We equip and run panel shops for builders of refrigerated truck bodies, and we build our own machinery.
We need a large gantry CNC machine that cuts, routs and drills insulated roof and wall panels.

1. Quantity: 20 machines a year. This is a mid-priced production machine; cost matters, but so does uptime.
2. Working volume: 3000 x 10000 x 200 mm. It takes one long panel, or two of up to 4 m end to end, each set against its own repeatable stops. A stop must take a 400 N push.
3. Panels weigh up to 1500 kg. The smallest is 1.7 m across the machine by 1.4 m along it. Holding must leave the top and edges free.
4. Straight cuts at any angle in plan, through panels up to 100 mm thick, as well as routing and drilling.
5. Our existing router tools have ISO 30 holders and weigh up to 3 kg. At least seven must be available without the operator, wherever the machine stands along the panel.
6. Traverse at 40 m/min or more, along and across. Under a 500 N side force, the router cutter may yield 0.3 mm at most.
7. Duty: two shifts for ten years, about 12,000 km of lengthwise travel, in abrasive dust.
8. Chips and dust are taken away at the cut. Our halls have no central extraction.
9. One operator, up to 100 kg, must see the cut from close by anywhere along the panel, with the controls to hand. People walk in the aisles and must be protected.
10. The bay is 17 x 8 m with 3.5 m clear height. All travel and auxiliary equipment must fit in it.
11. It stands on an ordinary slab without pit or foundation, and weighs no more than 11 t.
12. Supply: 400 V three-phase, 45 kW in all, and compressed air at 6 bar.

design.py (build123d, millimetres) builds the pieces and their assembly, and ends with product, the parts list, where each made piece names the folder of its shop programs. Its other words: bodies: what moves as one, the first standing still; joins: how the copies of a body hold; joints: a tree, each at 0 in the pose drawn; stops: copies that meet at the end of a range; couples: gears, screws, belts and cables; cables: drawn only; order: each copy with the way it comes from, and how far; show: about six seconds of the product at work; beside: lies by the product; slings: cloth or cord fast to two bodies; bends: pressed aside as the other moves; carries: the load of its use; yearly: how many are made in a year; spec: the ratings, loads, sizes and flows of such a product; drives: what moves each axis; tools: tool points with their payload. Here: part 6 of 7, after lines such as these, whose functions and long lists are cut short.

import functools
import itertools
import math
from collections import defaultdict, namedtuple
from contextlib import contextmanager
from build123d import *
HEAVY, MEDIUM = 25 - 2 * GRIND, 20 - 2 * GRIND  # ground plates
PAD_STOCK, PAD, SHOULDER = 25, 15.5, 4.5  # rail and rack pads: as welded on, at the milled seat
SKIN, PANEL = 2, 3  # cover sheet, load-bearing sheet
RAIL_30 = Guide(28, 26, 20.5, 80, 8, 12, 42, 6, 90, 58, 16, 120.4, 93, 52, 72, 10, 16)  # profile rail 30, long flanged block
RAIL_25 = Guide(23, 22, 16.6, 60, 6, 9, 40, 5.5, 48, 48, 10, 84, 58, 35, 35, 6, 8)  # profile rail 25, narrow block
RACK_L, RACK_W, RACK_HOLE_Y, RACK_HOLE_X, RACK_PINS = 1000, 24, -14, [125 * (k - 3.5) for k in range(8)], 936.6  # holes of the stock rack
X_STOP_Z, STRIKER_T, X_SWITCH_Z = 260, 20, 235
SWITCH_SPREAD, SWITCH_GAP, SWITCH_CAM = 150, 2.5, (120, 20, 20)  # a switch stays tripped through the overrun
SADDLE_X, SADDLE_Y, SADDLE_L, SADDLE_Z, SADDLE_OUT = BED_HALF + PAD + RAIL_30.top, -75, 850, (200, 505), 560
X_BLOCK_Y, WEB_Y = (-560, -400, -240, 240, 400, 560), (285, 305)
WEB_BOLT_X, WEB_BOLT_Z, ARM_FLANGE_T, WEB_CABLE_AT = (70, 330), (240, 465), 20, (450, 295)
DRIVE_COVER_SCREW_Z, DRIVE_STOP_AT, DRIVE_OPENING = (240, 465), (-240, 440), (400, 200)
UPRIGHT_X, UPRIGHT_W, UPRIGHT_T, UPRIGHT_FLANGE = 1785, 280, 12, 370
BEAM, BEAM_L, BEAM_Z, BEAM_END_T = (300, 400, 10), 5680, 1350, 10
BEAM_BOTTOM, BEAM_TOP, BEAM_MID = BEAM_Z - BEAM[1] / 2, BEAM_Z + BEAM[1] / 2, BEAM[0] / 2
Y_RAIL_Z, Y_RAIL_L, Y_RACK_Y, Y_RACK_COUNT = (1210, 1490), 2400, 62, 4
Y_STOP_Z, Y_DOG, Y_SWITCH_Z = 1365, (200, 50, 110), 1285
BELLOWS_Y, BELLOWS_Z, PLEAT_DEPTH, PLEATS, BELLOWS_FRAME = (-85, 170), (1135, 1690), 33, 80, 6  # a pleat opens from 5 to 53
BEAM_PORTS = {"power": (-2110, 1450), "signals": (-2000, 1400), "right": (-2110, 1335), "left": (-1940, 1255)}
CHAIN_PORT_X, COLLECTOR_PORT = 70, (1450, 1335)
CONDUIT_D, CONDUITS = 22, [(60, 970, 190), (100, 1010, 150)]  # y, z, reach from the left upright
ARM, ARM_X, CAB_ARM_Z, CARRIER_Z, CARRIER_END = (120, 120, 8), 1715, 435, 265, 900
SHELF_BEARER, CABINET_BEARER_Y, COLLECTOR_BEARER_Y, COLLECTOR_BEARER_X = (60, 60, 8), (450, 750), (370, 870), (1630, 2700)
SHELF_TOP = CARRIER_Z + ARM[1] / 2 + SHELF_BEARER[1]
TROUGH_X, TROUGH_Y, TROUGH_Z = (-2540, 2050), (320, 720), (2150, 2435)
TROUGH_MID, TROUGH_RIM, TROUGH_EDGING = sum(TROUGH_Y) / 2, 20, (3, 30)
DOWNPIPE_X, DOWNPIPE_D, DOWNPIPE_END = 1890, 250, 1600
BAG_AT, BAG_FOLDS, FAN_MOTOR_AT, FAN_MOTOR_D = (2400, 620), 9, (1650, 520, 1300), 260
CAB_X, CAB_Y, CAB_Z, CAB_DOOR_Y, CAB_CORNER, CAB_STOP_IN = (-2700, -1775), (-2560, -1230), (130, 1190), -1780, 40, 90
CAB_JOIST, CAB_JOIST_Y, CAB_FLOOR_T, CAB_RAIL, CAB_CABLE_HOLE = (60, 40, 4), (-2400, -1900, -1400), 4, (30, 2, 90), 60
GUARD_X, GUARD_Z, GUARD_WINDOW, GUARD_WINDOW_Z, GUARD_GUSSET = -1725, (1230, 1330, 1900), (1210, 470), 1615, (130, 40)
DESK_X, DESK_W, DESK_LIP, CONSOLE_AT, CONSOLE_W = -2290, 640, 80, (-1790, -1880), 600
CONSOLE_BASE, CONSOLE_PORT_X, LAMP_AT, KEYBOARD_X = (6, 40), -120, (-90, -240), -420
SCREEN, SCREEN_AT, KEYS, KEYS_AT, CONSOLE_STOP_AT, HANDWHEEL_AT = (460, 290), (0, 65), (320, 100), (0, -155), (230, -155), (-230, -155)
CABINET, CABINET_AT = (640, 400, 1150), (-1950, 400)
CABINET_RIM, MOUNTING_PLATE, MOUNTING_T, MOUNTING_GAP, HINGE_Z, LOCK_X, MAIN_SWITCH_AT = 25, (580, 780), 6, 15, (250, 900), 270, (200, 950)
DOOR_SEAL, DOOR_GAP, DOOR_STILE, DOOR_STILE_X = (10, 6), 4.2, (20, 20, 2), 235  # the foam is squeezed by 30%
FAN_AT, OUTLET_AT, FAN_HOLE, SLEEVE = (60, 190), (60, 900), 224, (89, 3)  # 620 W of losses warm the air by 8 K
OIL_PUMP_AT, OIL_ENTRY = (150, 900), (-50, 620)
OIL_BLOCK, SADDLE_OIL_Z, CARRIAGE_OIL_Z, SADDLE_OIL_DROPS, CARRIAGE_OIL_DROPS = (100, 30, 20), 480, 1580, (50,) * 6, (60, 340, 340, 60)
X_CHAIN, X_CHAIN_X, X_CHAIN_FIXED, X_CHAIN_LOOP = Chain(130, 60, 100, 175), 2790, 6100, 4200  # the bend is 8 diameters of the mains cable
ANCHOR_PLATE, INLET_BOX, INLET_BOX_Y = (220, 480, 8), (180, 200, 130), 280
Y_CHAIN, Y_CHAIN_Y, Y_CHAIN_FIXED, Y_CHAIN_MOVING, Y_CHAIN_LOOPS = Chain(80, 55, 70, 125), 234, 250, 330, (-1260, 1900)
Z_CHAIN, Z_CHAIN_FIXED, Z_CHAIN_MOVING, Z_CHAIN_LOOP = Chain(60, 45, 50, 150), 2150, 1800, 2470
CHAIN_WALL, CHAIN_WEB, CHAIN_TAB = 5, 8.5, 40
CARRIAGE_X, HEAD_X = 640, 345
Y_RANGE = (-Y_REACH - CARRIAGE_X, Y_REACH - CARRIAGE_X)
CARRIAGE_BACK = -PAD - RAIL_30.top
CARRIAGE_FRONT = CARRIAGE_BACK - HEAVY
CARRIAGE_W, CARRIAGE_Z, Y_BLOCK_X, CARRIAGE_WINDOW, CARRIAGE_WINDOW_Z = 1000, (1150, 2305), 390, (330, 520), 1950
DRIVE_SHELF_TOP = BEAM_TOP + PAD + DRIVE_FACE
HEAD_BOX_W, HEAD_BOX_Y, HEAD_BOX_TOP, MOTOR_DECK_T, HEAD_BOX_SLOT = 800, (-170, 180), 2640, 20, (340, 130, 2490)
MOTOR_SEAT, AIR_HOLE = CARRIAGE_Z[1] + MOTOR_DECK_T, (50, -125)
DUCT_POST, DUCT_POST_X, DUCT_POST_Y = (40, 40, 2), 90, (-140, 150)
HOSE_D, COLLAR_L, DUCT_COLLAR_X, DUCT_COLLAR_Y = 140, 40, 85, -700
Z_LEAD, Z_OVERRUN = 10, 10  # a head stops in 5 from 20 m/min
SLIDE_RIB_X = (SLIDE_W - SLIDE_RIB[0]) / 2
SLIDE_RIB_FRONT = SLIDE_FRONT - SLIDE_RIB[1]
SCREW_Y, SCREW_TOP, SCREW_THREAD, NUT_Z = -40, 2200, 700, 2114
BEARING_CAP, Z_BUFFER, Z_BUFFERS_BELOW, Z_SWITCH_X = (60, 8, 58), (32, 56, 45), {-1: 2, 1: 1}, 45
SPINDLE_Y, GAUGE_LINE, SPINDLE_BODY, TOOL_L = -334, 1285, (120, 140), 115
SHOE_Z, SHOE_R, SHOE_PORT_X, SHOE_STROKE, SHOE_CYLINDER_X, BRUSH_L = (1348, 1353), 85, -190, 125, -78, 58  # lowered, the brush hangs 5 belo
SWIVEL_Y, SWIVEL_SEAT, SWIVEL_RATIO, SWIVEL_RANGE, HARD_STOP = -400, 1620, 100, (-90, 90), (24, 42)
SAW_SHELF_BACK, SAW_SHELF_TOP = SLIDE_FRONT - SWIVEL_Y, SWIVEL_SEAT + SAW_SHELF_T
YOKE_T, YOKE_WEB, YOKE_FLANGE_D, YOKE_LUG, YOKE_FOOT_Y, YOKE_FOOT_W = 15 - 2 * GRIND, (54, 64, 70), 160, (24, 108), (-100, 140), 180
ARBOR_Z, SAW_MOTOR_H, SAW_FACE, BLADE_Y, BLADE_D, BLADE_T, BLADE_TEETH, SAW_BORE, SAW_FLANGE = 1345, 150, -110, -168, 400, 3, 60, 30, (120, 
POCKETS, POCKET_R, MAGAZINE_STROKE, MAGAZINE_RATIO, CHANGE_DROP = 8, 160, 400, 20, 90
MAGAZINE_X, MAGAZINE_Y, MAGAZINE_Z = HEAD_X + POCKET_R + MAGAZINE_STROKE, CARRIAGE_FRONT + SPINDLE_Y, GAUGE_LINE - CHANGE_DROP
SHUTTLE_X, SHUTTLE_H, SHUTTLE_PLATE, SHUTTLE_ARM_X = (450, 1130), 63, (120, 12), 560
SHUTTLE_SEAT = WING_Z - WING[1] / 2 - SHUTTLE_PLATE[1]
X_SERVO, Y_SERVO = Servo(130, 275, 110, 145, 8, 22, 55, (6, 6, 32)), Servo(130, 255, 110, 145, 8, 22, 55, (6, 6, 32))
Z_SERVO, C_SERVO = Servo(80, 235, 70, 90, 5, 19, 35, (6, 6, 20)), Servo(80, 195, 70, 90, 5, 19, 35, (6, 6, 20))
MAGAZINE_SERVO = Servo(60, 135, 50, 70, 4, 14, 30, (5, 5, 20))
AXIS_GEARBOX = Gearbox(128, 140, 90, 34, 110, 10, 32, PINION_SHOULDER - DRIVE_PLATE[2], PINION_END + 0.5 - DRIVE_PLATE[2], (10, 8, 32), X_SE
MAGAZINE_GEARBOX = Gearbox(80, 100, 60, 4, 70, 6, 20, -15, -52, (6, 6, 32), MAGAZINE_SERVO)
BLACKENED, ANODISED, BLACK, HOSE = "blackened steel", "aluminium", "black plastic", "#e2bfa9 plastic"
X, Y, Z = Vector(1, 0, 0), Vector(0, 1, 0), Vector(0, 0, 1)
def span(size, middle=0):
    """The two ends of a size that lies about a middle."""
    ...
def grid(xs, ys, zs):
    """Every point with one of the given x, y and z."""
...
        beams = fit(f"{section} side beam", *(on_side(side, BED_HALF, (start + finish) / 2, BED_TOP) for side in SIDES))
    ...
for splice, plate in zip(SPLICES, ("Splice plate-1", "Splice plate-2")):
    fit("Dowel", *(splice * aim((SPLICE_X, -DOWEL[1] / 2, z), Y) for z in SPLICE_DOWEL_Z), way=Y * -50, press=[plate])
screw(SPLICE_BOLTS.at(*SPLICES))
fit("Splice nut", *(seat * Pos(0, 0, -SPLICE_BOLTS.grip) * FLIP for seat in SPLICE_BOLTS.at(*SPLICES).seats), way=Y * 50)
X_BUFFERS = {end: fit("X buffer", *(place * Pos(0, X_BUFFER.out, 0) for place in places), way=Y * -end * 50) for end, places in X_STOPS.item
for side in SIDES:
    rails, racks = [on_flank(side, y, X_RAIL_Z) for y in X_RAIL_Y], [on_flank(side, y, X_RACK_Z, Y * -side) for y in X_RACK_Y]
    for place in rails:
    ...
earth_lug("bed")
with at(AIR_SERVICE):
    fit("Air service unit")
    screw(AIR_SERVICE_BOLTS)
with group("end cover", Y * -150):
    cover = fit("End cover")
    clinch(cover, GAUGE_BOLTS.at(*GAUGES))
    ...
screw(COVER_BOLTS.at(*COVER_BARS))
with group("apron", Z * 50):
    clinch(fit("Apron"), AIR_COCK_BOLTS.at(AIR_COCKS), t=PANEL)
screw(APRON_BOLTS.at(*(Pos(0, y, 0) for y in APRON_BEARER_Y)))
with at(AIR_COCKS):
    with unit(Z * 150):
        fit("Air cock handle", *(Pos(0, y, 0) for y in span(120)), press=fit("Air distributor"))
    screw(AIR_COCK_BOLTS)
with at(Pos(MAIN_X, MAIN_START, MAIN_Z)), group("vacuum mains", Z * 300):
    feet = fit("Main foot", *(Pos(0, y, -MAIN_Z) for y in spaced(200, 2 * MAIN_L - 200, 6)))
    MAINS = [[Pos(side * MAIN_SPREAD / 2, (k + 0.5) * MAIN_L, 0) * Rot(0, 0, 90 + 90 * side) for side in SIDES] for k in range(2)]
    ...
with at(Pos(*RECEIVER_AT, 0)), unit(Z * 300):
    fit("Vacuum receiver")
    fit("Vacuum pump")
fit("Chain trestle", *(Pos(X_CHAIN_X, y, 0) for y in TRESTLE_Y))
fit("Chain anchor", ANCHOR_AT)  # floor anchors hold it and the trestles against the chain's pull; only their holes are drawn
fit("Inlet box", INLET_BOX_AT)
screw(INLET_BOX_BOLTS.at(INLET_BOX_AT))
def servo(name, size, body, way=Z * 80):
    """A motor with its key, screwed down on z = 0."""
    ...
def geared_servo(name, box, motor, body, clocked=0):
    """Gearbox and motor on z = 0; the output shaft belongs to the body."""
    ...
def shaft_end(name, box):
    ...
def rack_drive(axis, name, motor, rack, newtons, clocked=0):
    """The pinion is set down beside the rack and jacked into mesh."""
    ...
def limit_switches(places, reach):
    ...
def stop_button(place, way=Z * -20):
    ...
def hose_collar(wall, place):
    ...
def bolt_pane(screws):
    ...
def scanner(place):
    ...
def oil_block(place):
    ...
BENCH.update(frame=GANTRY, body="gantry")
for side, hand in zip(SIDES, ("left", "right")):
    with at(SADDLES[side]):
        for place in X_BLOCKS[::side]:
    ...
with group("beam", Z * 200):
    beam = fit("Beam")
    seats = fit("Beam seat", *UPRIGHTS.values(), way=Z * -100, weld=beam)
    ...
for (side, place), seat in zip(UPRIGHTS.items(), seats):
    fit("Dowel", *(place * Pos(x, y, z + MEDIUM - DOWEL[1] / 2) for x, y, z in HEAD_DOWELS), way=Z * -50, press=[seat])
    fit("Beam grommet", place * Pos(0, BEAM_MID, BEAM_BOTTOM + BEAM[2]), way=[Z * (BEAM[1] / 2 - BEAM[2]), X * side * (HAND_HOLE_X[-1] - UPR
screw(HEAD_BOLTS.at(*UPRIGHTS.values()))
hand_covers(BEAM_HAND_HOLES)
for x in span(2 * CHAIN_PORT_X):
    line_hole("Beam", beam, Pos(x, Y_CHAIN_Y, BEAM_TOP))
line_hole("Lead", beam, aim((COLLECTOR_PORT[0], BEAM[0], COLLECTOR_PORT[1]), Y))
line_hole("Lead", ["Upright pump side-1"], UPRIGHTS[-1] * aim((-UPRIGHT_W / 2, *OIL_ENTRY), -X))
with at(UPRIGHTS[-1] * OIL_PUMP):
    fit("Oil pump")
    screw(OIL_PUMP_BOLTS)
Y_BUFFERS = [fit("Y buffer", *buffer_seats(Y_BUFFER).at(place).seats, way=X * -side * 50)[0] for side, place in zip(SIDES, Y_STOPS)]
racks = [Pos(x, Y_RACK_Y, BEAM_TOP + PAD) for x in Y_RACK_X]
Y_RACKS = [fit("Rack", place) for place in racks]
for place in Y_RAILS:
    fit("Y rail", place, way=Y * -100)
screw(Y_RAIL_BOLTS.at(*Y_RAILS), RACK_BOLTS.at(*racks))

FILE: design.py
dowel_racks([rack * place for rack in racks for place in RACK_DOWELS], rack_seats)

# ---------------------------------------------------------------- carriage and heads

TOOL_HEADS = {-1: "saw", 1: "spindle"}

with at(CARRIAGE, "carriage"):
    joint("carriage", "slide", "gantry", (0, 0, BEAM_Z), X, Y_RANGE)
    for pair in (Y_BLOCKS[:2], Y_BLOCKS[2:]):
        fit("Wide block", *pair, way=[X * (Y_RAIL_L + 100 - CARRIAGE_X - pair[0].position.X), Y * -100])
    with group("carriage", Y * -350):
        plate = fit("Carriage plate")
        shelf = fit("Drive shelf", way=Y * 100, weld=plate)
        fit("Carriage ledge", aim((0, -PAD, Y_RAIL_Z[0]), -Y), way=Y * 100, weld=plate)
        fit("Jack block", Y_DRIVE, weld=shelf)
        fit("Chain ledge", way=Y * 100, weld=fit("Carriage rib", *RIBS, way=Y * 300, weld=plate + shelf))
        stops("carriage", Y_RANGE, fit("Carriage dog", Pos(0, CARRIAGE_BACK, Y_STOP_Z), way=Y * 100, weld=plate), Y_BUFFERS)
        earth_boss("carriage", shelf, aim((-160, 100, DRIVE_SHELF_TOP), Z, Y))
        limit_switches(CARRIAGE_SWITCHES[len(Y_SWITCHES):], Z_SWITCH_REACH)
    screw(WIDE_BLOCK_BOLTS.at(*Y_BLOCKS))
    limit_switches(Y_SWITCHES, SWITCH_REACH)
    oil_block(CARRIAGE_OIL_BLOCK)
    earth_lug("carriage")
    with at(Y_DRIVE):
        rack_drive("carriage", "cross pinion", "Y", Y_RACKS[CARRIAGE_X // RACK_L + Y_RACK_COUNT // 2], 1740)
    fit("Motor deck")
    dowels(DECK_DOWELS, plate)
    screw(DECK_BOLTS, RIB_BOLTS.at(*RIBS))
    fit("Valve island", VALVE_ISLAND)
    screw(VALVE_ISLAND_BOLTS.at(VALVE_ISLAND))

    for side, tool in TOOL_HEADS.items():
        lift, spindle = f"{tool} lift", f"{tool} screw"
        with at(HEADS[side]):
            joint(lift, "slide", "carriage", (0, SCREW_Y, NUT_Z), Z, Z_RANGES[side], **({"after": {"visor": SHOE_STROKE}} if tool == "saw" else {}))
            joint(spindle, "hinge", "carriage", (0, SCREW_Y, SCREW_TOP), Z)
            fit("Rail riser", *Z_RAILS, way=Y * -100)
            fit("Z rail", *Z_RAILS, way=Y * -100)
            screw(Z_RAIL_BOLTS.at(*Z_RAILS))
            for pair in (Z_BLOCKS[2:], Z_BLOCKS[:2]):
                fit("Narrow block", *pair, way=Z * (CARRIAGE_Z[0] - RAIL_25.block_l - pair[0].position.Z), body=lift)
            dowels(HOUSING_DOWELS, plate)
            with group(f"{tool} ball screw", Y * -100):
                with at(SCREW_AXIS), unit(Z * 100):
                    shaft, nut = fit("Ball screw", body=spindle), fit("Ball nut", body=lift)
                with at(body=lift):
                    bracket = fit("Nut bracket", way=Z * -350)
                    screw(NUT_BOLTS.at(SCREW_AXIS))
                rings = [fit("Z buffer", SCREW_AXIS * Pos(0, 0, SCREW_BOTTOM + k * Z_BUFFER[2]), way=Z * -150)[0] for k in reversed(range(Z_BUFFERS_BELOW[side]))]
                with at(SCREW_AXIS * Pos(0, 0, SCREW_BOTTOM - FLOATING_BEARING[1])), unit(Z * -30):
                    fit("Floating inner ring", body=spindle, press=shaft)
                    fit("Floating outer ring")
                JOINS.extend([*pair, "glue"] for pair in itertools.pairwise(rings + fit("Floating housing", way=Z * -30)))
                upper = fit("Z buffer", SCREW_AXIS * Pos(0, 0, UPPER_BUFFER_Z), way=Z * 150)
                fit("Thrust housing", way=Z * 120, glue=upper)
                with at(SCREW_AXIS):
                    with at(Pos(0, 0, SCREW_TOP)), unit(Z * 100):
                        fit("Thrust inner ring", body=spindle, press=shaft)
                        fit("Thrust outer ring")
                    fit("Bearing nut", Pos(0, 0, PAIR_TOP), body=spindle)
                    fit("Bearing cap")
                    screw(BEARING_CAP_BOLTS)
            screw(FIXED_BOLTS, FLOATING_BOLTS)
            couple(spindle, lift, -360 / Z_LEAD, shaft + nut)
            with at(SCREW_AXIS, spindle), unit(Z * 100):
                fit("Coupling screw hub", clamp=shaft)
                fit("Coupling spider")
                hub = fit("Coupling motor hub")
            with at(SCREW_AXIS * Pos(0, 0, MOTOR_SEAT)):
                motor = servo("Z", Z_SERVO, spindle)
            JOINS.append([*hub, motor[1], "clamp"])
            with at(SCREW_AXIS, spindle):
                screw(*COUPLING_BOLTS)
            drive(lift, motor, 2150, 5400, 333 if tool == "spindle" else 250, brake=True)
            for end, moving, ring_met in zip(Z_RANGES[side], (bracket, nut), (rings, upper)):
                stops(lift, [end], moving, ring_met)

        with at(HEADS[side], lift):
            with group(f"{tool} slide", Y * -100):
                slide = fit(f"{tool.capitalize()} slide")
                if tool == "saw":
                    with at(SWIVEL):
                        fit("Saw shelf", way=Y * -100)
                        fit("Saw cheek", *SAW_CHEEKS, way=Y * -100)
                        screw(SHELF_BOLTS, CHEEK_BACK_BOLTS.at(*SAW_CHEEKS), CHEEK_FOOT_BOLTS.at(*SAW_CHEEKS))
                fit(f"{tool.capitalize()} slide rib", *SLIDE_RIBS, way=Y * -100)
                screw(SLIDE_RIB_BOLTS[side].at(*SLIDE_RIBS))
            screw(Z_BLOCK_BOLTS.at(*Z_BLOCKS), NUT_BRACKET_BOLTS)

    with at(HEADS[-1] * BALANCER, "saw lift"):
        with unit(Y * -200):
            fit("Balance cylinder")
            fit("Balance piston", body="carriage")
        screw(BALANCER_BOLTS)
        fit("Rod nut", Pos(0, 0, ROD_SHOULDER + MOTOR_DECK_T), way=Z * 50, body="carriage")

    with at(HEADS[1] * SPINDLE, "spindle lift"):
        joint("spindle", "hinge", "spindle lift", (0, 0, GAUGE_LINE), Z)
        dowels(SLIDE_DOWELS, slide)
        for place in CHEEKS:
            with at(place):
                dowels(CHEEK_DOWELS[MOUNT_BACK], fit("Spindle cheek", way=Y * -150))
        with group("spindle", Y * -100):
            with unit(Z * 100):
                pair = fit("Spindle motor") + fit("Spindle shaft", body="spindle")
            dowels(SPINDLE_DOWELS, pair[:1])
            fit("Spindle mount", way=Y * 100)
            screw(SPINDLE_BOLTS)
        screw(CHEEK_BOLTS.at(*CHEEKS))
        drive("spindle", pair, 6, 9, 12000 * 6)
        TOOLS = [{"on": fit("Tool holder", Pos(0, 0, GAUGE_LINE), way=Z * -100, body="spindle", clamp=pair[1:])[0], "at": spot(0, 0, GAUGE_LINE - TOOL_L), "payload_kg": 3}]
        with unit(X * -100):
            air_slide("dust shoe", Z, (-SHOE_STROKE, 0), fit("Shoe cylinder"), fit("Shoe pistons", body="dust shoe"), 450, 200)
        screw(SHOE_CYLINDER_BOLTS)
        fit("Spindle cover", way=Y * -200)
        screw(*SPINDLE_COVER_BOLTS)
        with at(body="dust shoe"):
            with group("dust shoe", Z * -250):
                shoe = fit("Dust shoe")
                hose_collar(shoe, Pos(SHOE_PORT_X, 0, SHOE_Z[1]))
                fit("Shoe brush", way=Z * -100, glue=shoe)
            screw(SHOE_BOLTS)

    with at(HEADS[-1] * SWIVEL, "saw lift"):
        joint("swivel", "hinge", "saw lift", (0, 0, SWIVEL_SEAT), Z, SWIVEL_RANGE)
        joint("swivel rotor", "hinge", "saw lift", (0, 0, SAW_SHELF_TOP), Z)
        with at(REDUCER):
            with unit(Z * 100):
                fit("Reducer housing")
                couple("swivel rotor", "swivel", -SWIVEL_RATIO, fit("Reducer input", body="swivel rotor") + fit("Reducer output", body="swivel"))
            screw(REDUCER_BOLTS, room=250)
        with at(body="swivel rotor"):
            fit("Input adapter", ADAPTER)
            screw(INPUT_BOLTS.at(REDUCER))
        fit("Motor bell", BELL)
        screw(BELL_BOLTS.at(BELL))
        with at(C_MOTOR_SEAT):
            drive("swivel", servo("C", C_SERVO, "swivel rotor"), 167, 420, 180, brake=True)
        fit("Hard stop", *SWIVEL_STOPS, way=Z * -100)
        screw(HARD_STOP_BOLT.at(*SWIVEL_STOPS))
        fit("Swivel cover", way=Y * -250)
        screw(*SWIVEL_COVER_BOLTS)
        with at(body="swivel"):
            with group("yoke", Z * -100):
                foot = fit("Yoke foot")
                dowels(YOKE_DOWELS, fit("Yoke flange", weld=fit("Yoke web", *(Pos(x, 0, 0) for x in span(sum(YOKE_WEB[:2]))), weld=foot)))
            screw(OUTPUT_BOLTS.at(REDUCER))
            with at(ARBOR), unit(Y * -100):
                joint("blade", "hinge", "swivel", (0, 0, 0), Z)
                drive("blade", fit("Saw motor") + fit("Saw arbor", body="blade"), 24, 36, 3000 * 6)
            screw(SAW_FOOT_BOLTS)
        with at(ARBOR, "swivel"):
            with group("saw guard", Z * 150):
                back = fit("Guard back")
                fit("Guard post", *GUARD_POSTS, weld=back)
                hose_collar(fit("Guard rim", way=Z * 200, weld=back), GUARD_PORT)
            screw(GUARD_BOLTS)
            with at(body="blade"):
                fit("Arbor key", ARBOR_KEY, way=X * 20)
                fit("Saw flange", Pos(0, 0, BLADE_AT) * FLIP, way=Z * 150)
                TOOLS.append({"on": fit("Saw blade", Pos(0, 0, BLADE_AT), way=Z * 150)[0], "at": spot(0, 0, BLADE_AT), "payload_kg": 3})
                fit("Saw flange", Pos(0, 0, BLADE_AT + BLADE_T), way=Z * 150)
                fit("Arbor nut", Pos(0, 0, ARBOR_SEAT[1]))
        with at(body="swivel"):
            with at(GUARD_LID), group("guard lid", Z * 100):
                clinch(fit("Guard lid"), VISOR_CYLINDER_BOLTS.seen_from(GUARD_LID), t=PANEL)
            screw(GUARD_LID_BOLT.at(*GUARD_POSTS).at(ARBOR))
            with unit(Y * -100):
                air_slide("visor", Z, (0, SHOE_STROKE), fit("Shoe cylinder", VISOR_CYLINDER), fit("Shoe pistons", VISOR_PISTONS, body="visor"), 450, 200)
            screw(VISOR_CYLINDER_BOLTS)
        with at(body="visor"):
            with group("visor", Z * -100):
                visor = fit("Visor")
                fit("Visor lug", way=Y * -50, weld=fit("Visor front", way=Y * -50, weld=visor))
                fit("Visor trim", way=Z * -30, glue=visor)
            screw(SHOE_BOLTS.at(VISOR_PISTONS))

# ---------------------------------------------------------------- bellows, wings, magazine and hood

for side, hand in zip(SIDES, ("left", "right")):
    with unit(Z * 600):
        frames = fit("Bellows end frame", Pos(side * (BEAM_L - BELLOWS_FRAME) / 2, 0, 0)) + fit(f"{hand.capitalize()} bellows frame", body="carriage")
        SLINGS.append([*fit(f"Pleated bellows {hand}", body="carriage", glue=frames), "gantry", "carriage"])
    with at(body="carriage"):
        screw(bellows_bolts(side)[1])
    screw(bellows_bolts(side)[0])

with at(CARRIAGE, "carriage"):
    for side, hand, place in zip(SIDES, ("Left", "Right"), HOOD_ARMS):
        with group(f"{hand.lower()} wing", [Z * 50, X * side * 300]):
            root = fit(f"{hand} wing", way=Y * 100, weld=fit("Wing flange", WING_FLANGES[side]))
            arms = fit("Hood arm", place, way=Y * -100, weld=root)
            if side > 0:
                fit("Shuttle plate", SHUTTLE, way=Z * -100, weld=arms + fit("Shuttle arm", Pos(SHUTTLE_ARM_X, 0, 0), way=Y * -100, weld=root))
        screw(WING_BOLTS.at(WING_FLANGES[side]))
    with at(SHUTTLE):
        with unit(Z * -100):
            air_slide("shuttle", X, (-MAGAZINE_STROKE, 0), fit("Shuttle cylinder"), fit("Shuttle slider", body="shuttle"), 480, 400)
        screw(SHUTTLE_BOLTS)
    with at(MAGAZINE, "shuttle"):
        joint("magazine", "hinge", "shuttle", (0, 0, HUB_TOP), Z)
        with group("magazine hanger", Z * -100):
            fit("Hanger web", way=Y * 100, weld=fit("Magazine hanger"))
        screw(HANGER_BOLTS)
        with at(MAGAZINE_DRIVE):
            drive("magazine", geared_servo("Magazine gearbox", MAGAZINE_GEARBOX, "Magazine", "magazine"), 24, 70, 180)
        with group("magazine cover", Z * -100):
            fit("Magazine cover", way=Z * -100, weld=fit("Magazine lid"))
        screw(MAGAZINE_LID_BOLTS)
    with at(MAGAZINE, "magazine"):
        with group("magazine disc", Z * -200):
            fit("Magazine disc")
            fit("Magazine hub")
            forks = fit("Tool fork", *POCKET_PLACES)
            screw(HUB_BOLTS, FORK_BOLTS.at(*POCKET_PLACES))
            for place, fork in zip(POCKET_PLACES[1:], forks[1:]):
                with at(place):
                    fit("Tool holder", Pos(POCKET_R, 0, 0), way=X * 50, snap=[fork])
        with at(MAGAZINE_DRIVE):
            shaft_end("Hub washer", MAGAZINE_GEARBOX)
    with group("hood", Z * 600):
        fit("Hood")
        fit("Hood pane", *HOOD_PANES, way=Y * 100)
        bolt_pane(HOOD_PANE_BOLTS.at(*HOOD_PANES))
        fit("Hood handle", HANDLE_AT, way=Y * -50)
        screw(HANDLE_BOLTS.at(HANDLE_AT))
    screw(HOOD_BOLTS.at(*HOOD_ARMS))

# ---------------------------------------------------------------- carriers, cabinet, collector and suction trough

def arm_flange_at(side, end):
    """On the front (-1) or rear (1) web of a saddle."""
    outward = SADDLES[side] * Pos(0, side * end * WEB_Y[1], 0)
    return outward if side * end > 0 else outward * Pos(0, -ARM_FLANGE_T, 0), outward * (HERE if side * end > 0 else Pos(sum(WEB_BOLT_X), 0, 0) * Rot(0, 0, 180))


for side, hand in zip(SIDES, ("left", "right")):
    flange_at, bolts_at = arm_flange_at(side, 1)
    with group(f"{hand} carrier", [Y * 60, X * side * 60, Y * 200]):
        arm = fit("Carrier arm", Pos(side * ARM_X, 0, CARRIER_Z), way=Y * 100, weld=fit("Arm flange", flange_at))
        fit("Arm cap", aim((side * ARM_X, CARRIER_END, CARRIER_Z), Y), way=Y * 100, weld=arm)
        if side < 0:
            fit("Bearer end bar", CABINET_FRAME, way=X * -100, weld=fit("Cabinet bearer", *(CABINET_FRAME * place for place in CABINET_BEARERS), weld=arm))
        else:
            fit("Towing plate", way=Y * -100, weld=fit("Towing bearer", Pos(0, COLLECTOR_BEARER_Y[0], 0), weld=arm))
            fit("Collector bearer", Pos(0, COLLECTOR_BEARER_Y[1], 0), weld=arm)
            scanner(Pos(0, COLLECTOR_BEARER_Y[1], 0) * SHELF_SCANNER)
    screw(ARM_BOLTS.at(bolts_at))

with at(CABINET_FRAME):
    with group("cabinet", Y * 500):
        shell = fit("Cabinet shell")
        clinch(shell, *SHELL_BOLTS)
        floor = fit("Cabinet floor", way=Z * -100, weld=shell)
        fit("Mounting bar", *(MOUNTING * place for place in MOUNTING_BARS), way=Y * 450, weld=shell)
        fit("Cabinet rim", Pos(0, 0, PANEL), way=Y * 50, weld=floor)
        fit("Cabinet rim", Pos(0, 0, CABINET[2] - CABINET_RIM), way=Y * 50, weld=fit("Cabinet roof", Pos(0, 0, CABINET[2] - PANEL), weld=shell))
        earth_boss("cabinet", floor, Pos(-240, 270, PANEL))
    screw(CABINET_BOLTS.at(*CABINET_BEARERS), room=200)
    earth_lug("cabinet")
    fit("Door seal", way=Y * 50, glue=shell)
    for x, z in BEAM_PORTS.values():
        line_hole("Cabinet", shell, aim((x - CABINET_AT[0], SKIN, z - SHELF_TOP), Y), 450)
    with at(MOUNTING):
        fit("Mounting plate", way=Z * 450)
        screw(MOUNTING_BOLTS.at(*MOUNTING_BARS))
        EARTHS["mounting plate"] = "gantry", BENCH["frame"] * MOUNTING_EARTH
        earth_lug("mounting plate")
        for name, (_, points) in DEVICES.items():
            fit(name, *(Pos(point) for point in points), way=Z * 400)
            screw(device_bolts(name).at(*(Pos(point) for point in points)))
        with at(Pos(*RELAY_BOARD_AT, STANDOFF_L)):
            fit("Board standoff", *(seat * Pos(0, 0, -RELAY_BOARD[2] - STANDOFF_L) for seat in RELAY_BOARD_BOLTS.seats), way=Z * 400)
            fit("Relay board", way=Z * 400)
            screw(RELAY_BOARD_BOLTS)
    with at(MAIN_SWITCH), unit(Z * 100):
        joint("main switch", "hinge", "gantry", (0, 0, 0), Z, (0, 90), holds_by=fit("Main switch") + fit("Main switch knob", body="main switch"))
    fit("Outlet filter", SIDE_OUTLET, way=X * -50)
    fit("Cabinet side cover", SIDE_COVER_AT, way=X * -50)
    screw(MAIN_SWITCH_BOLTS.at(MAIN_SWITCH), FILTER_BOLTS.at(SIDE_OUTLET), SIDE_COVER_BOLTS.at(SIDE_COVER_AT))
    with at(body="door"):
        with group("door", [X * -20, Y * 150]):
            door = fit("Cabinet door")
            fit("Door stile", *(Pos(x, 0, 0) for x in span(2 * DOOR_STILE_X)), way=Y * -50, weld=door)
            earth_boss("door", door, aim((-170, DOOR_FACE - SKIN, 330), -Y, -Z))
            clinch(door, HINGE_BOLTS[1].at(*HINGES), LOCK_BOLTS.at(*LOCKS.values()), FILTER_BOLTS.at(FAN, OUTLET))
            earth_lug("door")
            fit("Filter fan", FAN, way=Y * 150)
            fit("Outlet filter", OUTLET, way=Y * 50)
            screw(FILTER_BOLTS.at(FAN, OUTLET))
            for lock, place in LOCKS.items():
                with at(place):
                    with unit(Z * 50):
                        joint(lock, "hinge", "door", (0, 0, 0), Z, (0, 90), holds_by=fit("Lock case") + fit("Lock insert", body=lock))
                    screw(LOCK_BOLTS)
                with at(place, lock):
                    fit("Lock tongue", way=Z * -20)
                    screw(TONGUE_BOLT)
        for place in HINGES:
            with at(place), unit((Y - X) * 50):
                stops("door", [DOOR_SWING], fit("Hinge door leaf"), fit("Hinge frame leaf", body="gantry"))
        screw(HINGE_BOLTS[1].at(*HINGES))
    screw(HINGE_BOLTS[0].at(*HINGES))
    joint("door", "hinge", "gantry", HINGES[0].position, Z, (0, DOOR_SWING), after=dict.fromkeys(LOCKS, 90), holds_by="hand")

with unit(Y * 800):
    fit("Dust collector")
    fit("Collector motor", Pos(FAN_MOTOR_AT))
    fit("Collector bags", Pos(*BAG_AT, 0))
screw(COLLECTOR_BOLTS.at(*(Pos(0, y, 0) for y in COLLECTOR_BEARER_Y)))

with group("suction trough", Z * 200):
    trough = fit("Left trough")
    for seam in TROUGH_SEAMS[1:3]:
        trough += fit("Middle trough", Pos(seam - TROUGH_SEAMS[1], 0, 0), way=X * 100, weld=trough[-1:])
    trough += fit("Right trough", way=X * 100, weld=trough[-1:])
    for side, place in zip((1, -1), LIDS):
        fit("Trough edging", place * Pos(0, TROUGH_Y[1] + TROUGH_RIM - TROUGH_MID, TROUGH_Z[1]), way=Y * side * 50, weld=trough)
    fit("Downpipe", Pos(DOWNPIPE_X, TROUGH_MID, 0), way=Z * -100, weld=trough[-1:])
    fit("Trough low end", Pos(TROUGH_X[0] - SKIN, 0, 0), way=X * -100, weld=trough[:1])
    fit("Trough high end", Pos(TROUGH_X[1], 0, 0), way=X * 100, weld=trough[-1:])
screw(TROUGH_BOLTS.at(*MASTS))
for place, hand in zip(LIDS, ("Rear", "Front")):
    with at(place):
        with group(f"{hand.lower()} trough lid", [Y * 10, Z * 300]):
            for section in LID_SECTIONS:
                with at(section):
                    clinch(fit("Trough lid"), LID_BOLTS, LIP_BOLTS.at(LIP_SEAT))
            fit(f"{hand} trough lip")
            fit("Lip strip", LIP_SEAT, way=(Y + Z) * 30)
            screw(LIP_BOLTS.at(*LID_SECTIONS).at(LIP_SEAT))
        screw(LID_BOLTS.at(*LID_SECTIONS))

with at(CARRIAGE, "carriage"):
    with group("head box", Z * 350):
        box = fit("Head box")
        fit("Head box bar", way=Y * -100, weld=box)
        fit("Runner arm", way=Y * 200, weld=box)
        front, back = fit("Head box front", way=Y * -100, weld=box), fit("Head box back", way=Y * 600, weld=box)
        floor = fit("Duct floor", weld=fit("Duct post", *(Pos(point) for point in grid(span(2 * DUCT_POST_X), DUCT_POST_Y, 0)), weld=box))
        collar = fit("Main collar", MAIN_COLLARS[0], way=X * -100, weld=fit("Duct shell", way=Z * 300, weld=floor))
        clinch(front, HATCH_BOLTS)
        line_hole("Slot", back, aim((0, HEAD_BOX_Y[1], HEAD_BOX_SLOT[2]), Y))
        for place in DUCT_COLLARS:
            hose_collar(floor, place)
        with group("main hose", X * -100):
            hose = fit("Main hose", Pos(0, TROUGH_MID, 0))
            for place in MAIN_COLLARS:
                with at(place):
                    fit("Hose clip", Pos(0, 0, (CUFF_GAP + MAIN_COLLAR_L) / 2), way=Z * -40, clamp=hose)
        with group("runner", Z * -100):
            shell = fit("Runner shell")
            clinch(shell, RUNNER_BOLTS)
            fit("Main collar", MAIN_COLLARS[1], weld=shell)
            fit("Nozzle half", NOZZLE_AT, NOZZLE_AT * Rot(0, 0, 180), way=Z * -100, weld=fit("Runner floor", way=Z * -100, weld=shell))
        screw(RUNNER_BOLTS)
    screw(*HEAD_BOX_BOLTS)
    fit("Head box hatch", way=Y * -20)
    screw(HATCH_BOLTS)

# ---------------------------------------------------------------- cab and console

flange_at, bolts_at = arm_flange_at(-1, -1)
with group("cab", [Y * -60, X * -60, Y * -200]):
    arm = fit("Cab arm", Pos(-ARM_X, 0, CAB_ARM_Z), way=Y * -100, weld=fit("Arm flange", flange_at))
    fit("Arm cap", aim((-ARM_X, CAB_Y[0], CAB_ARM_Z), -Y), way=Y * -100, weld=arm)
    joists = [fit("Cab front joist" if y == CAB_JOIST_Y[0] else "Cab joist", Pos(0, y, 0), way=Z * -100, weld=fit("Cab hanger", Pos(0, y, 0), way=Z * -100, weld=arm))[0] for y in CAB_JOIST_Y]
    floor = fit("Cab floor", weld=joists + fit("Cab sill", way=X * -100, weld=joists))
    wall = fit("Cab side wall", way=Z * 400, weld=arm + floor)
    front = fit("Cab front wall", way=(X + Y) * -100, weld=wall + floor)
    rear = fit("Cab rear wall", way=Y * 100, weld=wall + floor)
    fit("Cab rail", Pos(CAB_RAIL_AT), way=Y * -100, weld=floor + rear)
    fit("Cab brace", way=Y * -100, weld=rear)
    fit("Cab knob", KNOB_AT, way=Y * -100)
    screw(KNOB_BOLT.at(KNOB_AT))
    desk = fit("Desk", CONSOLE, way=X * -100, weld=wall + fit("Desk leg", *DESK_LEGS, weld=floor))
    clinch(front, STATION_BOLTS.at(CAB_STOP), t=PANEL)
    stop_station(CAB_STOP)
    scanner(Pos(0, CAB_JOIST_Y[0], 0) * CAB_SCANNER)
screw(ARM_BOLTS.at(bolts_at))
line_hole("Cab", wall, aim((CAB_INSIDE_X[1], CONSOLE_AT[1], CAB_ARM_Z), -X))
line_hole("Lead", floor, Pos(*CAB_LEAD_AT, CAB_FLOOR + CAB_FLOOR_T))
line_hole("Cab", desk, CONSOLE * Pos(CONSOLE_PORT_X, 0, 0))
with at(GUARD_PANE):
    fit("Guard pane")
    bolt_pane(GUARD_PANE_BOLTS)

with at(CONSOLE):
    with group("console", Z * 100):
        front = fit("Console front")
        clinch(front, *FACE_BOLTS, LAMP_BOLTS.at(LAMP))
        shell = fit("Console body", way=X * 400, weld=front)
        earth_boss("console", shell, aim((-SKIN, 60, 300), -X, -Z))
        fit("Console base", way=Z * -100, weld=front + shell)
        earth_lug("console")
        with at(CONSOLE_FACE):
            with at(Pos(*SCREEN_AT)):
                with unit(Z * 100):
                    fit("Screen glass", glue=fit("Screen case"))
                screw(bezel_bolts(SCREEN))
            with at(Pos(*KEYS_AT)):
                fit("Key panel")
                screw(bezel_bolts(KEYS))
            with at(Pos(*HANDWHEEL_AT)):
                with unit(Z * 100):
                    joint("handwheel", "hinge", "gantry", (0, 0, 0), Z, holds_by=fit("Handwheel base") + fit("Handwheel dial", body="handwheel"))
                screw(HANDWHEEL_BOLTS)
            stop_button(Pos(*CONSOLE_STOP_AT), [Z * -120, Y * -250])
        with at(LAMP):
            with unit(Z * 100):
                fit("Lamp pole")
                fit("Lamp lens")
            screw(LAMP_BOLTS)
    screw(CONSOLE_BOLTS)
    fit("Keyboard", KEYBOARD)
    screw(KEYBOARD_BOLTS.at(KEYBOARD))

# ---------------------------------------------------------------- energy chains, laid in link by link

def lay_chain(name, place, ends, screws, bodies, carrier):
    """One bracket goes with each of the two bodies."""
    for end, its_screws, body in zip(ends, screws, bodies):
        with at(end, body):
            fit(f"{name[0]} chain bracket", way=Z * 40)
            screw(its_screws.seen_from(end))
    fit(f"Energy chain for {name}", place, body=carrier)
    ORDER[-1] = {"put": ORDER[-1]["put"], "in_place": "threaded"}


for side, duty in zip(SIDES, ("power", "signals")):
    lay_chain(f"Y {duty}", Y_CHAIN_AT[side], Y_CHAIN_ENDS[side], Y_CHAIN_BOLTS[side], ("gantry", "carriage"), "carriage")
    with at(CARRIAGE * HEADS[side]):
        lay_chain("Z", Z_CHAIN_AT[side], Z_CHAIN_ENDS[side], Z_CHAIN_BOLTS[side], ("carriage", f"{TOOL_HEADS[side]} lift"), "carriage")
BENCH.update(frame=HERE, body="bed")
lay_chain("X", X_CHAIN_AT, X_CHAIN_ENDS, X_CHAIN_BOLTS, ("bed", "gantry"), "bed")


# ================================================================ cables and hoses

CABLES = []
POWER, ENCODER, SIGNAL, AIR, RED_AIR, VACUUM = "#d9661f rubber", "#2f8a45 rubber", "black rubber", "#2d55b5 plastic", "#c8283c plastic", "#4a3026 plastic"
EARTH, OIL = "#a3b52a plastic", "black plastic"
LANES = [Vector(a, b, -a - b) for a, b in ((0, 0), (1, -1), (-1, 1), (0, 1), (0, -1), (1, 0), (-1, 0))]  # side by side along every axis
LANES += [Vector(a, b, -a - b) * 0.85 * side for a, b in ((-1, 2), (1, 1), (2, -1)) for side in SIDES]  # thin lines round the bundle
ON_CARRIAGE = GANTRY * CARRIAGE
CABINET_INSIDE = GANTRY * CABINET_FRAME * MOUNTING


def run(body, frame, *points, lane=Vector()):
    """Corners (x, y, z) or (x, y, z, bend radius) of a cable's way."""
    return [(body, (frame * Pos(*p[:3])).position + lane, p[3] if len(p) > 3 else 0) for p in map(tuple, points)]


def cable(d, finish, corners):
    """Straight runs, joined by bends of a good three diameters."""
    ways = [(b[1] - a[1]).normalized() for a, b in zip(corners, corners[1:])]
    through = [(*corners[0][:2], ways[0])]
    for (body, corner, radius), before, after in zip(corners[1:], ways, ways[1:]):
        radius, half = radius or 3.2 * d, math.radians(before.get_angle(after)) / 2
        reach = radius * math.tan(half)
        crown = [(corner + (after - before).normalized() * radius * (1 / math.cos(half) - 1), (before + after).normalized())] if half > 0.4 else []
        for point, way in [(corner - before * reach, before), *crown, (corner + after * reach, after)]:
            if (point - through[-1][1]).dot(way) > 1:
                through.append((body, point, way))
    through.append((*corners[-1][:2], ways[-1]))
    CABLES.append({"d": d, "finish": finish, "through": [[body, listed(point), listed(way)] for body, point, way in through]})


def terminal(name, index=0, across=0, row=1, lead=290):
    """From a terminal of a device in the cabinet out into the room behind the door."""
    (_, h, d), points = DEVICES[name]
    x, y, _ = points[index]
    return run("gantry", CABINET_INSIDE, *((x + across, y + row * (h / 2 - 15), z) for z in (d, lead)))


def through_port(name, inner_y, lane):
    x, z = BEAM_PORTS[name]
    return run("gantry", GANTRY, (x, CABINET_AT[1] + 310, z), (x, inner_y, z), lane=lane)


def round_chain(runs, frame, bodies, lane):
    chain, _, upper, _ = runs
    r = chain.radius
    return run(bodies[0], frame, (-r, 0, -r, r), (-r, 0, r, r), lane=lane) + run(bodies[1], frame, (upper, 0, r), lane=lane)


def into_plug(body, frame, size, which, lead=50):
    x, y, z = servo_plugs(size)[which]
    return run(body, frame, (x, y + lead, z), (x, y, z))


def earth_wire(name, across, way=(), lead=60):
    """From the earth bar in the cabinet to a lug of its own."""
    cable(7, EARTH, terminal("Terminal row", across=across, row=-1, lead=250) + list(way) + into_lug(name, lead))


def into_lug(name, lead):
    return run(*EARTHS[name], Vector(LUG_MOUTH) + X * lead, LUG_MOUTH)


# ---------------------------------------------------------------- cabinet to the saddles, the console and the floor

def down_upright(side, k, z):
    hand = "left" if side < 0 else "right"
    return through_port(hand, BEAM_MID, LANES[k] * 19) + run("gantry", GANTRY, *((side * UPRIGHT_X, BEAM_MID, h) for h in (BEAM_PORTS[hand][1], z)), lane=LANES[k] * 19)


for index, side in enumerate(SIDES):
    saddle = GANTRY * SADDLES[side]
    motor = saddle * X_DRIVE * GEARBOX_SEAT * Pos(0, 0, AXIS_GEARBOX.length) * Rot(0, 0, 180)
    for which, (d, finish) in enumerate(((12, POWER), (8, ENCODER))):
        cable(d, finish, terminal("Servo drive", index, 20 - 40 * which) + down_upright(side, 3 + which, 448) + into_plug("gantry", motor, X_SERVO, which))
    cable(6, SIGNAL, terminal("Safety relay", across=10 * side) + down_upright(side, 5, 480) + run("gantry", saddle, (WEB_END - 110, *DRIVE_STOP_AT), (WEB_END - 45, *DRIVE_STOP_AT)))
    near, far, tail = side * SWITCH_SPREAD, -side * SWITCH_SPREAD, HEAVY + SWITCH_L - SWITCH_REACH
    cable(5, SIGNAL, terminal("Control unit", across=10 * side) + down_upright(side, 6, 380) + run("gantry", saddle, (100, near, X_SWITCH_Z), (tail, near, X_SWITCH_Z)))
    cable(5, SIGNAL, run("gantry", saddle, (tail, near, X_SWITCH_Z), (70, near, X_SWITCH_Z), (70, 0, X_SWITCH_Z - 15), (70, far, X_SWITCH_Z), (tail, far, X_SWITCH_Z)))


def along_arm(k):
    port_x, port_y = CONSOLE_AT[0] + CONSOLE_PORT_X, CONSOLE_AT[1]
    return run("gantry", GANTRY, (-ARM_X, 40, CAB_ARM_Z), (-ARM_X, port_y, CAB_ARM_Z), (port_x, port_y, CAB_ARM_Z), (port_x, port_y, GUARD_Z[0] + 60), lane=LANES[k] * 10)


earth_wire("gantry", 20, down_upright(-1, 7, 455))
earth_wire("console", 40, down_upright(-1, 11, CAB_ARM_Z) + along_arm(3))
cable(4, SIGNAL, run("gantry", GANTRY * CONSOLE, (KEYBOARD_X, 0, -12), (KEYBOARD_X, 0, -40), (CONSOLE_PORT_X - 12, 0, -40), (CONSOLE_PORT_X - 12, 0, 70))
      + run("gantry", GANTRY * CONSOLE * CONSOLE_FACE, (-40, SCREEN_AT[1], -90), (-40, SCREEN_AT[1], -55)))
for k, (d, source, place, deep) in enumerate(((9, "Control unit", SCREEN_AT, 55), (6, "Safety relay", CONSOLE_STOP_AT, 47), (7, "Control unit", KEYS_AT, 35))):
    cable(d, SIGNAL, terminal(source, across=15 * k - 15, row=-1) + down_upright(-1, k, CAB_ARM_Z) + along_arm(k)
          + run("gantry", GANTRY * CONSOLE * CONSOLE_FACE, (*place, -deep - 50), (*place, -deep)))
for start in (run("gantry", GANTRY * CONSOLE * LAMP, (0, 0, 0), (0, 0, -250)), run("gantry", GANTRY * CONSOLE * CONSOLE_FACE, (*HANDWHEEL_AT, -25), (*HANDWHEEL_AT, -70))):
    cable(5, SIGNAL, start + run("gantry", GANTRY * CONSOLE * CONSOLE_FACE, (40, KEYS_AT[1], -80), (40, KEYS_AT[1], -35)))


def up_x_chain(lane):
    return run("bed", INLET_BOX_AT, (lane.X, -INLET_BOX[1] / 2, CHAIN_WEB + X_CHAIN.height / 2)) + round_chain(X_CHAIN_RUNS, X_CHAIN_AT, ("bed", "gantry"), X * lane.X)


def into_saddle(k, y):
    """Through a web of the right saddle, to below its upright."""
    return run("gantry", GANTRY, *((SADDLE_X + WEB_CABLE_AT[0], v, WEB_CABLE_AT[1]) for v in (y, BEAM_MID)), lane=LANES[k] * 19)


def under_shelf(k, lane):
    """From the X chain's end down between the collector's bearers."""
    y, z = BAG_AT[1] + 19 * LANES[k].Y, WEB_CABLE_AT[1] + 19 * LANES[k].Z
    return run("gantry", GANTRY * Pos(X_CHAIN_X + lane.X, 0), (0, y - 150, X_CHAIN_AT.position.Z + X_CHAIN.radius), (-60, y, z)) + into_saddle(k, BAG_AT[1])


def into_scanner(place, lead):
    return run("gantry", GANTRY * place, SCANNER_PLUG + Y * lead, SCANNER_PLUG)


SWITCH_BACK = run("gantry", GANTRY * CABINET_FRAME * MAIN_SWITCH, (0, 0, -160), (0, 0, -70))
for k, (d, finish) in enumerate(((22, SIGNAL), (10, AIR), (10, SIGNAL))):
    to_beam = up_x_chain(LANES[k] * 19) + under_shelf(k, LANES[k] * 19) + down_upright(1, k, WEB_CABLE_AT[1])[::-1]
    if finish == AIR:
        AIR_FEED = to_beam[:-3]
    else:
        cable(d, finish, to_beam + terminal("Control unit", across=35)[::-1] if k else to_beam[:-1] + SWITCH_BACK)
cable(6, SIGNAL, up_x_chain(X * 35) + under_shelf(8, X * 35) + down_upright(1, 8, WEB_CABLE_AT[1])[::-1] + terminal("Safety relay", across=-16)[::-1])
cable(6, SIGNAL, terminal("Safety relay", across=16) + down_upright(1, 11, WEB_CABLE_AT[1]) + into_saddle(11, 600)[::-1] + into_scanner(Pos(0, COLLECTOR_BEARER_Y[1], 0) * SHELF_SCANNER, 80))
x, y, z = (SADDLE_SCANNER * Pos(SCANNER_PLUG)).position
cable(6, SIGNAL, terminal("Safety relay", across=5) + down_upright(1, 12, 400) + run("gantry", GANTRY * SADDLES[1], (520, 200, 400), (520, -200, 320), *((WEB_CABLE_AT[0] + 10, v, 320) for v in (-240, y)))
      + run("gantry", GANTRY * SADDLES[1], (x - 40, y, 380), (x - 40, y, z), (x, y, z)))
in_cab = terminal("Safety relay", across=-5) + down_upright(-1, 12, CAB_ARM_Z)
cable(6, SIGNAL, in_cab + along_arm(4)[:2] + run("gantry", GANTRY, (CAB_LEAD_AT[0], CONSOLE_AT[1] - 10, CAB_ARM_Z + 10), *((*CAB_LEAD_AT, z) for z in (CAB_ARM_Z, CAB_Z[0] - SCANNER_PLUG.Z)))
      + into_scanner(Pos(0, CAB_JOIST_Y[0], 0) * CAB_SCANNER, 90))
cable(6, SIGNAL, in_cab + along_arm(6)[:2] + run("gantry", GANTRY, *((CAB_INSIDE_X[1] - 25, y, CAB_ARM_Z + 10) for y in (CONSOLE_AT[1], CAB_Y[0] + 25)))
      + run("gantry", GANTRY * CAB_STOP, (0, CAB_ARM_Z + 10 - CAB_STOP.position.Z, -25), (0, 0, -25), (0, 0, 0)))
to_collector = run("gantry", GANTRY * Pos(COLLECTOR_PORT[0], 0, 0), (0, BEAM_MID - 19, COLLECTOR_PORT[1]), (0, FAN_MOTOR_AT[1], COLLECTOR_PORT[1]), (0, FAN_MOTOR_AT[1], 1150))
cable(12, SIGNAL, terminal("Fan starter", row=-1) + through_port("right", BEAM_MID, LANES[1] * 19) + to_collector + run("gantry", GANTRY, (FAN_MOTOR_AT[0] - FAN_MOTOR_D / 2, FAN_MOTOR_AT[1], 1150)))

# ---------------------------------------------------------------- inside the cabinet; leads run from terminal to terminal, without their ducts

RELAY_TERMINALS = [run("gantry", CABINET_INSIDE * Pos(*RELAY_BOARD_AT), (x, y, STANDOFF_L + RELAY_BOARD[2]), (x, y, 215)) for x, y in (SUPPLY_PLUG, INPUT_PLUG, *BRAKE_PLUGS)]
cable(16, SIGNAL, run("gantry", GANTRY * CABINET_FRAME * MAIN_SWITCH, (0, -32, -40), (0, -100, -40), (-120, -300, -40)) + terminal("Terminal row", across=100, lead=260)[::-1])
cable(14, SIGNAL, terminal("Terminal row", across=60, lead=240) + terminal("Contactor", row=-1, lead=240)[::-1])
cable(14, SIGNAL, terminal("Contactor", lead=255) + terminal("Breaker row", across=90, row=-1, lead=255)[::-1])
cable(9, SIGNAL, terminal("Contactor", across=-22, lead=160) + terminal("Fan starter", lead=160)[::-1])
cable(8, SIGNAL, terminal("Terminal row", across=-100, lead=160) + terminal("Power supply", lead=160)[::-1])
for name, d, first, pitch in (("Inverter", 11, -80, 54), ("Servo drive", 7, 10, 14)):
    for index in range(len(DEVICES[name][1])):
        cable(d, SIGNAL, terminal("Breaker row", across=first + pitch * index, lead=230) + terminal(name, index, row=-1, lead=230)[::-1])
        cable(4, ENCODER, terminal("Control unit", across=5 * index - 45, lead=200) + terminal(name, index, 20, -1, 200)[::-1])
        cable(4, SIGNAL, terminal("Safety relay", across=4 * index - 12, lead=205) + terminal(name, index, 11, -1, 205)[::-1])
cable(5, SIGNAL, terminal("Safety relay", lead=140) + terminal("Contactor", across=22, row=-1, lead=140)[::-1])
cable(5, SIGNAL, terminal("Control unit", across=25, row=-1, lead=150) + terminal("Fan starter", across=12, lead=150)[::-1])
for k, load in enumerate((terminal("Control unit", across=-40, row=-1, lead=215), terminal("Safety relay", across=12, row=-1, lead=215))):
    cable(6, SIGNAL, terminal("Power supply", across=14 * k - 14, row=-1, lead=215) + load[::-1])
cable(6, SIGNAL, terminal("Safety relay", across=-12, row=-1, lead=215) + RELAY_TERMINALS[0][::-1])
cable(6, SIGNAL, terminal("Control unit", across=40, row=-1, lead=215) + RELAY_TERMINALS[1][::-1])
for index, brake in zip((3, 4, 5), RELAY_TERMINALS[2:]):
    cable(5, SIGNAL, brake + terminal("Servo drive", index, -20, -1, 215)[::-1])
for index in range(3):
    cable(5, SIGNAL, terminal("Safety relay", across=4 * index - 4, row=-1, lead=220) + terminal("Servo drive", index, -20, -1, 220)[::-1])
cable(6, SIGNAL, terminal("Safety relay", across=18, lead=150) + terminal("Control unit", across=45, lead=150)[::-1])


def round_hinge(x, z):
    """A hanging loop, which lets the door open, and on along the door."""
    return run("gantry", GANTRY * CABINET_FRAME, (x, 280, z), (x, 280, 50)) + run("door", GANTRY * CABINET_FRAME, (x, 365, 50), (x, 365, z), (-170, 365, z))


earth_wire("mounting plate", -110, run("gantry", CABINET_INSIDE * MOUNTING_EARTH, (LUG_MOUTH[0] + 30, 0, 250)), 30)
earth_wire("cabinet", 90)
earth_wire("door", 110, round_hinge(-270, 220), 30)
cable(5, SIGNAL, terminal("Power supply", across=14, row=-1, lead=215) + round_hinge(-255, FAN_AT[1]) + run("door", GANTRY * CABINET_FRAME, (FAN_AT[0] + 1 - FAN_HOLE / 2, 365, FAN_AT[1])))

# ---------------------------------------------------------------- cabinet to the carriage and the heads

RISER_X = 120


def up_y_chain(side, k, z):
    """Out of the beam, round the power chain (-1) or the signal chain (1), and up behind the carriage."""
    lane, port = LANES[k] * 13, "power" if side < 0 else "signals"
    in_beam = run("gantry", GANTRY, *((side * CHAIN_PORT_X, Y_CHAIN_Y, h) for h in (BEAM_PORTS[port][1], Y_CHAIN_Z - Y_CHAIN.radius)), lane=lane)
    behind = run("carriage", ON_CARRIAGE, *((side * RISER_X, Y_CHAIN_Y, h) for h in (Y_CHAIN_Z + Y_CHAIN.radius, z - lane.Z)), lane=lane)
    return through_port(port, Y_CHAIN_Y, lane) + in_beam + round_chain(Y_CHAIN_RUNS[side], GANTRY * Y_CHAIN_AT[side], ("carriage", "carriage"), lane) + behind


def round_z_chain(side, lane, z, end_z):
    x, head = side * SLIDE_RIB_X + lane, ON_CARRIAGE * HEADS[side]
    lift = f"{TOOL_HEADS[side]} lift"
    return (run("carriage", head, (x, Y_CHAIN_Y - CARRIAGE_FRONT, z), (x, HEAVY + CHAIN_WEB + Z_CHAIN.height / 2, z)) + round_chain(Z_CHAIN_RUNS, head * Z_CHAIN_AT[side], ("carriage", lift), X * lane)
            + run(lift, head, (x, SLIDE_RIB_FRONT - CHAIN_WEB - Z_CHAIN.height / 2, end_z)))


def to_island(x, z):
    return run("carriage", ON_CARRIAGE, (x, HEAD_BOX_Y[1] - 50, z), (x, 80, MOTOR_SEAT + 45), (x, 35, MOTOR_SEAT + 45))


def over_wing(x, z, end_z):
    return run("carriage", ON_CARRIAGE, (x, Y_CHAIN_Y, z, 100), (x, -200, z, 150), (x, -200, end_z))


ON_SAW, ON_SPINDLE = ON_CARRIAGE * HEADS[-1] * SWIVEL, ON_CARRIAGE * HEADS[1] * SPINDLE
for which, (side, finish) in enumerate(zip(SIDES, (POWER, ENCODER))):
    def from_drive(index, k, z):
        return terminal("Servo drive", index, 20 - 40 * which) + up_y_chain(side, k, z)

    plug = into_plug("carriage", ON_CARRIAGE * Y_DRIVE * GEARBOX_SEAT * Pos(0, 0, AXIS_GEARBOX.length), Y_SERVO, which)
    cable((12, 8)[which], finish, from_drive(2, 0, plug[0][1].Z) + plug)
    for k, motor in enumerate(Z_MOTORS.values(), 1):
        plug = into_plug("carriage", ON_CARRIAGE * motor, Z_SERVO, which, 130)
        riser = from_drive(2 + k, k, plug[0][1].Z)
        cable((10, 8)[which], finish, riser + run("carriage", HERE, riser[-1][1] - Y * 130) + plug)
    plug = into_plug("saw lift", ON_SAW * C_MOTOR_SEAT, C_SERVO, which, 55)
    beside = run("saw lift", ON_SAW, *((14 * which - 80, 125, z) for z in (1725, plug[0][1].Z)))
    cable(8, finish, from_drive(5, 5, 2030 + 15 * which) + round_z_chain(-1, 10 * which + 8, 2030 + 15 * which, 1725) + beside + plug)
    plug = into_plug("shuttle", ON_CARRIAGE * MAGAZINE * MAGAZINE_DRIVE * Pos(0, 0, MAGAZINE_GEARBOX.length), MAGAZINE_SERVO, which, 120)
    cable(8, SIGNAL, from_drive(6, 6, 1945 + 10 * which) + over_wing(780 + 10 * which, 1945 + 10 * which, plug[0][1].Z) + plug)

cable(12, POWER, terminal("Inverter", 0) + up_y_chain(-1, 3, 2060) + round_z_chain(-1, -4, 2060, 1595)
      + run("saw lift", ON_SAW, (-270, 155, 1595), (-270, 250, 1595)) + run("swivel", ON_SAW * ARBOR, Vector(SAW_GLAND) + Y * 120, SAW_GLAND))  # the loop lets the saw swivel
cable(8, SIGNAL, terminal("Control unit", across=22) + up_y_chain(1, 3, 2450) + to_island(55, 2450))
cable(10, AIR, AIR_FEED + run("gantry", GANTRY, (UPRIGHT_X, BEAM_MID, BEAM_PORTS["signals"][1]), lane=LANES[1] * 19) + up_y_chain(1, 4, 2465)[2:] + to_island(33, 2465))
earth_wire("carriage", 60, up_y_chain(-1, 8, 1900) + run("carriage", ON_CARRIAGE, (-160, 160, 1900)), 36)


def from_island(x, z):
    return to_island(x, 2440)[::-1] + run("carriage", ON_CARRIAGE, (x, Y_CHAIN_Y + 30, 2440), (x, Y_CHAIN_Y + 30, z))


for (x, y, z), lane, d, finish, source in zip(SPINDLE_SOCKETS, (-9, -2, 6, 17), (6, 8, 8, 12), (AIR, RED_AIR, SIGNAL, POWER),
                                              (from_island(44, 2015), from_island(11, 2075), from_island(22, 2090), terminal("Inverter", 1) + up_y_chain(-1, 4, 2060))):
    cable(d, finish, source + round_z_chain(1, lane, source[-1][1].Z, 1725) + run("spindle lift", ON_SPINDLE, (x + 45, MOUNT_BACK + 15, 1725), (x, y, 1800), (x, y, z)))
for k, z in enumerate((1430, 1555)):
    to_visor = run("saw lift", ON_SAW, (-300, 100, 1610 + 8 * k)) + run("swivel", ON_SAW * VISOR_CYLINDER, *((SHOE_CYLINDER_X, 100 - 8 * k, h) for h in (1680 + 8 * k, z)), (SHOE_CYLINDER_X, 42, z))
    cable(6, AIR, from_island(-33 - 22 * k, 2075 + 15 * k) + round_z_chain(-1, -14 - 7 * k, 2075 + 15 * k, 1610 + 8 * k) + to_visor)
    beside = run("spindle lift", ON_SPINDLE, *((-100 - 7 * k, MOUNT_BACK + 15, h) for h in (1740 + 7 * k, z)), (SHOE_CYLINDER_X - 16, 42, z))
    cable(6, AIR, from_island(62 * k, 2045 - 15 * k) + round_z_chain(1, -15 - 6 * k, 2045 - 15 * k, 1740 + 7 * k) + beside)
for k, x in enumerate((SHUTTLE_X[0] + SHUTTLE_CAP / 2, SHUTTLE_X[1] - SHUTTLE_CAP / 2)):
    for d, lane, z in ((6, 0, SHUTTLE_SEAT - 30), (4, 6, SHUTTLE_SEAT - 18)):  # air and end sensor
        to_wing = from_island((-44 - 18 * k) if lane else (-11 - 11 * k), 1965 + 12 * k + lane) + over_wing(760 + 45 * k + lane, 1965 + 12 * k + lane, z)
        cable(d, SIGNAL, to_wing + run("carriage", ON_CARRIAGE, (x, MAGAZINE_Y + 90, z), (x, MAGAZINE_Y + 40, z)))

for side in SIDES:
    (x, y, low), (_, _, high) = ((HEADS[side] * place * Pos(0, 0, SWITCH_L - Z_SWITCH_REACH)).position for place in Z_SWITCHES[side])
    cable(5, SIGNAL, from_island(-44 + 11 * side, 2200) + run("carriage", ON_CARRIAGE, (x, Y_CHAIN_Y + 30, high), (x, y, high)))
    cable(5, SIGNAL, run("carriage", ON_CARRIAGE, (x, y, high), (x, y + 65, high), (x, y + 65, 1660), (x, y + 18, 1660), (x, y + 18, low), (x, y, low)))
    x, y, z = (Y_SWITCHES[side > 0] * Pos(0, 0, SWITCH_L - SWITCH_REACH)).position
    lane_y = AIR_HOLE[1] - 12
    cable(5, SIGNAL, run("carriage", ON_CARRIAGE, (4 * side, -65, MOTOR_SEAT + 60), (4 * side, lane_y, MOTOR_SEAT + 60), (4 * side, lane_y, z), (x, lane_y, z), (x, y, z)))
x, y, z = (HEADS[-1] * BALANCER * Pos(BALANCER_PORT)).position
cable(8, RED_AIR, run("carriage", ON_CARRIAGE, (-12, -65, MOTOR_SEAT + 45), (-12, AIR_HOLE[1], MOTOR_SEAT + 45), (-12, AIR_HOLE[1], z - 330), (-100, y - 70, z - 330))
      + run("saw lift", ON_CARRIAGE, (x + 100, y - 70, z), (x, y - 70, z), (x, y, z)))

# The two dust hoses stretch 4 to 1 with the heads, and are drawn without their ribs
for collar, body, port, straight in zip(DUCT_COLLARS, ("swivel", "dust shoe"), (ON_SAW * ARBOR * GUARD_PORT, ON_SPINDLE * Pos(SHOE_PORT_X, 0, SHOE_Z[1])), (600, 300)):
    points = run("carriage", ON_CARRIAGE * collar, (0, 0, COLLAR_L), (0, 0, COLLAR_L + straight)) + run(body, port, (0, 0, COLLAR_L))
    CABLES.append({"d": HOSE_D, "finish": HOSE, "through": [[on, listed(point), listed(-Z)] for on, point, _ in points]})


# ---------------------------------------------------------------- oil: from the pump through both saddles to the carriage, and to each of their guide blocks
# Racks, ball nuts and the heads' guide blocks are greased by hand; their nipples are left out

def in_conduit(k, beyond):
    (y, z, reach), x = CONDUITS[k], UPRIGHT_W / 2 - UPRIGHT_X
    return run("gantry", GANTRY, (x - beyond, y, z), (x + reach, y, z, 110), (x + reach, y, BEAM_BOTTOM + beyond))


def from_pump(high, lane):
    x, y = OIL_PUMP_AT[0] - OIL_ENTRY[0] + lane, OIL_ENTRY[1] - OIL_PUMP_AT[1]
    return run("gantry", GANTRY * UPRIGHTS[-1] * OIL_PUMP, (80, high, 60), (x, high, 60, 80), (x, y, 60, 50), (x, y, -60))


def to_saddle_block(side, end, k, top):
    upright = run("gantry", GANTRY, *((side * UPRIGHT_X, BEAM_MID, h - LANES[k].Z * 19) for h in (top, SADDLE_OIL_Z - 5)), lane=LANES[k] * 19)
    return upright + run("gantry", GANTRY * SADDLES[side] * SADDLE_OIL_BLOCK, (end * 80, -5, 80), (end * 80, -5, 10), (end * OIL_BLOCK[0] / 2, -5, 10))


def to_guide_blocks(body, place, drops, ways):
    """From each outlet through the plate, and along its back."""
    for outlet, drop, way in zip(oil_outlets(drops), drops, ways):
        behind = [(math.copysign(along, outlet[0]), up, -HEAVY - 8) for along, up in [(outlet[0], -drop), *way]]
        cable(4, OIL, run(body, place, outlet, (outlet[0], -drop, outlet[2]), *behind))


def block_end(middle, up):
    return [(middle - RAIL_30.block_l / 2 - lead, up) for lead in (20, 0)]


for k in range(len(CONDUITS)):
    cable(CONDUIT_D, SIGNAL, in_conduit(k, UPRIGHT_T))
cable(6, SIGNAL, terminal("Control unit", across=-25) + through_port("left", BEAM_MID, LANES[9] * 19) + in_conduit(1, 50)[::-1] + from_pump(35, -4)[::-1])
cable(6, OIL, from_pump(50, 4) + to_saddle_block(-1, -1, 9, OIL_ENTRY[1]))
cable(6, OIL, to_saddle_block(-1, 1, 10, 900)[::-1] + in_conduit(0, 50) + to_saddle_block(1, 1, 9, BEAM_BOTTOM + 50))
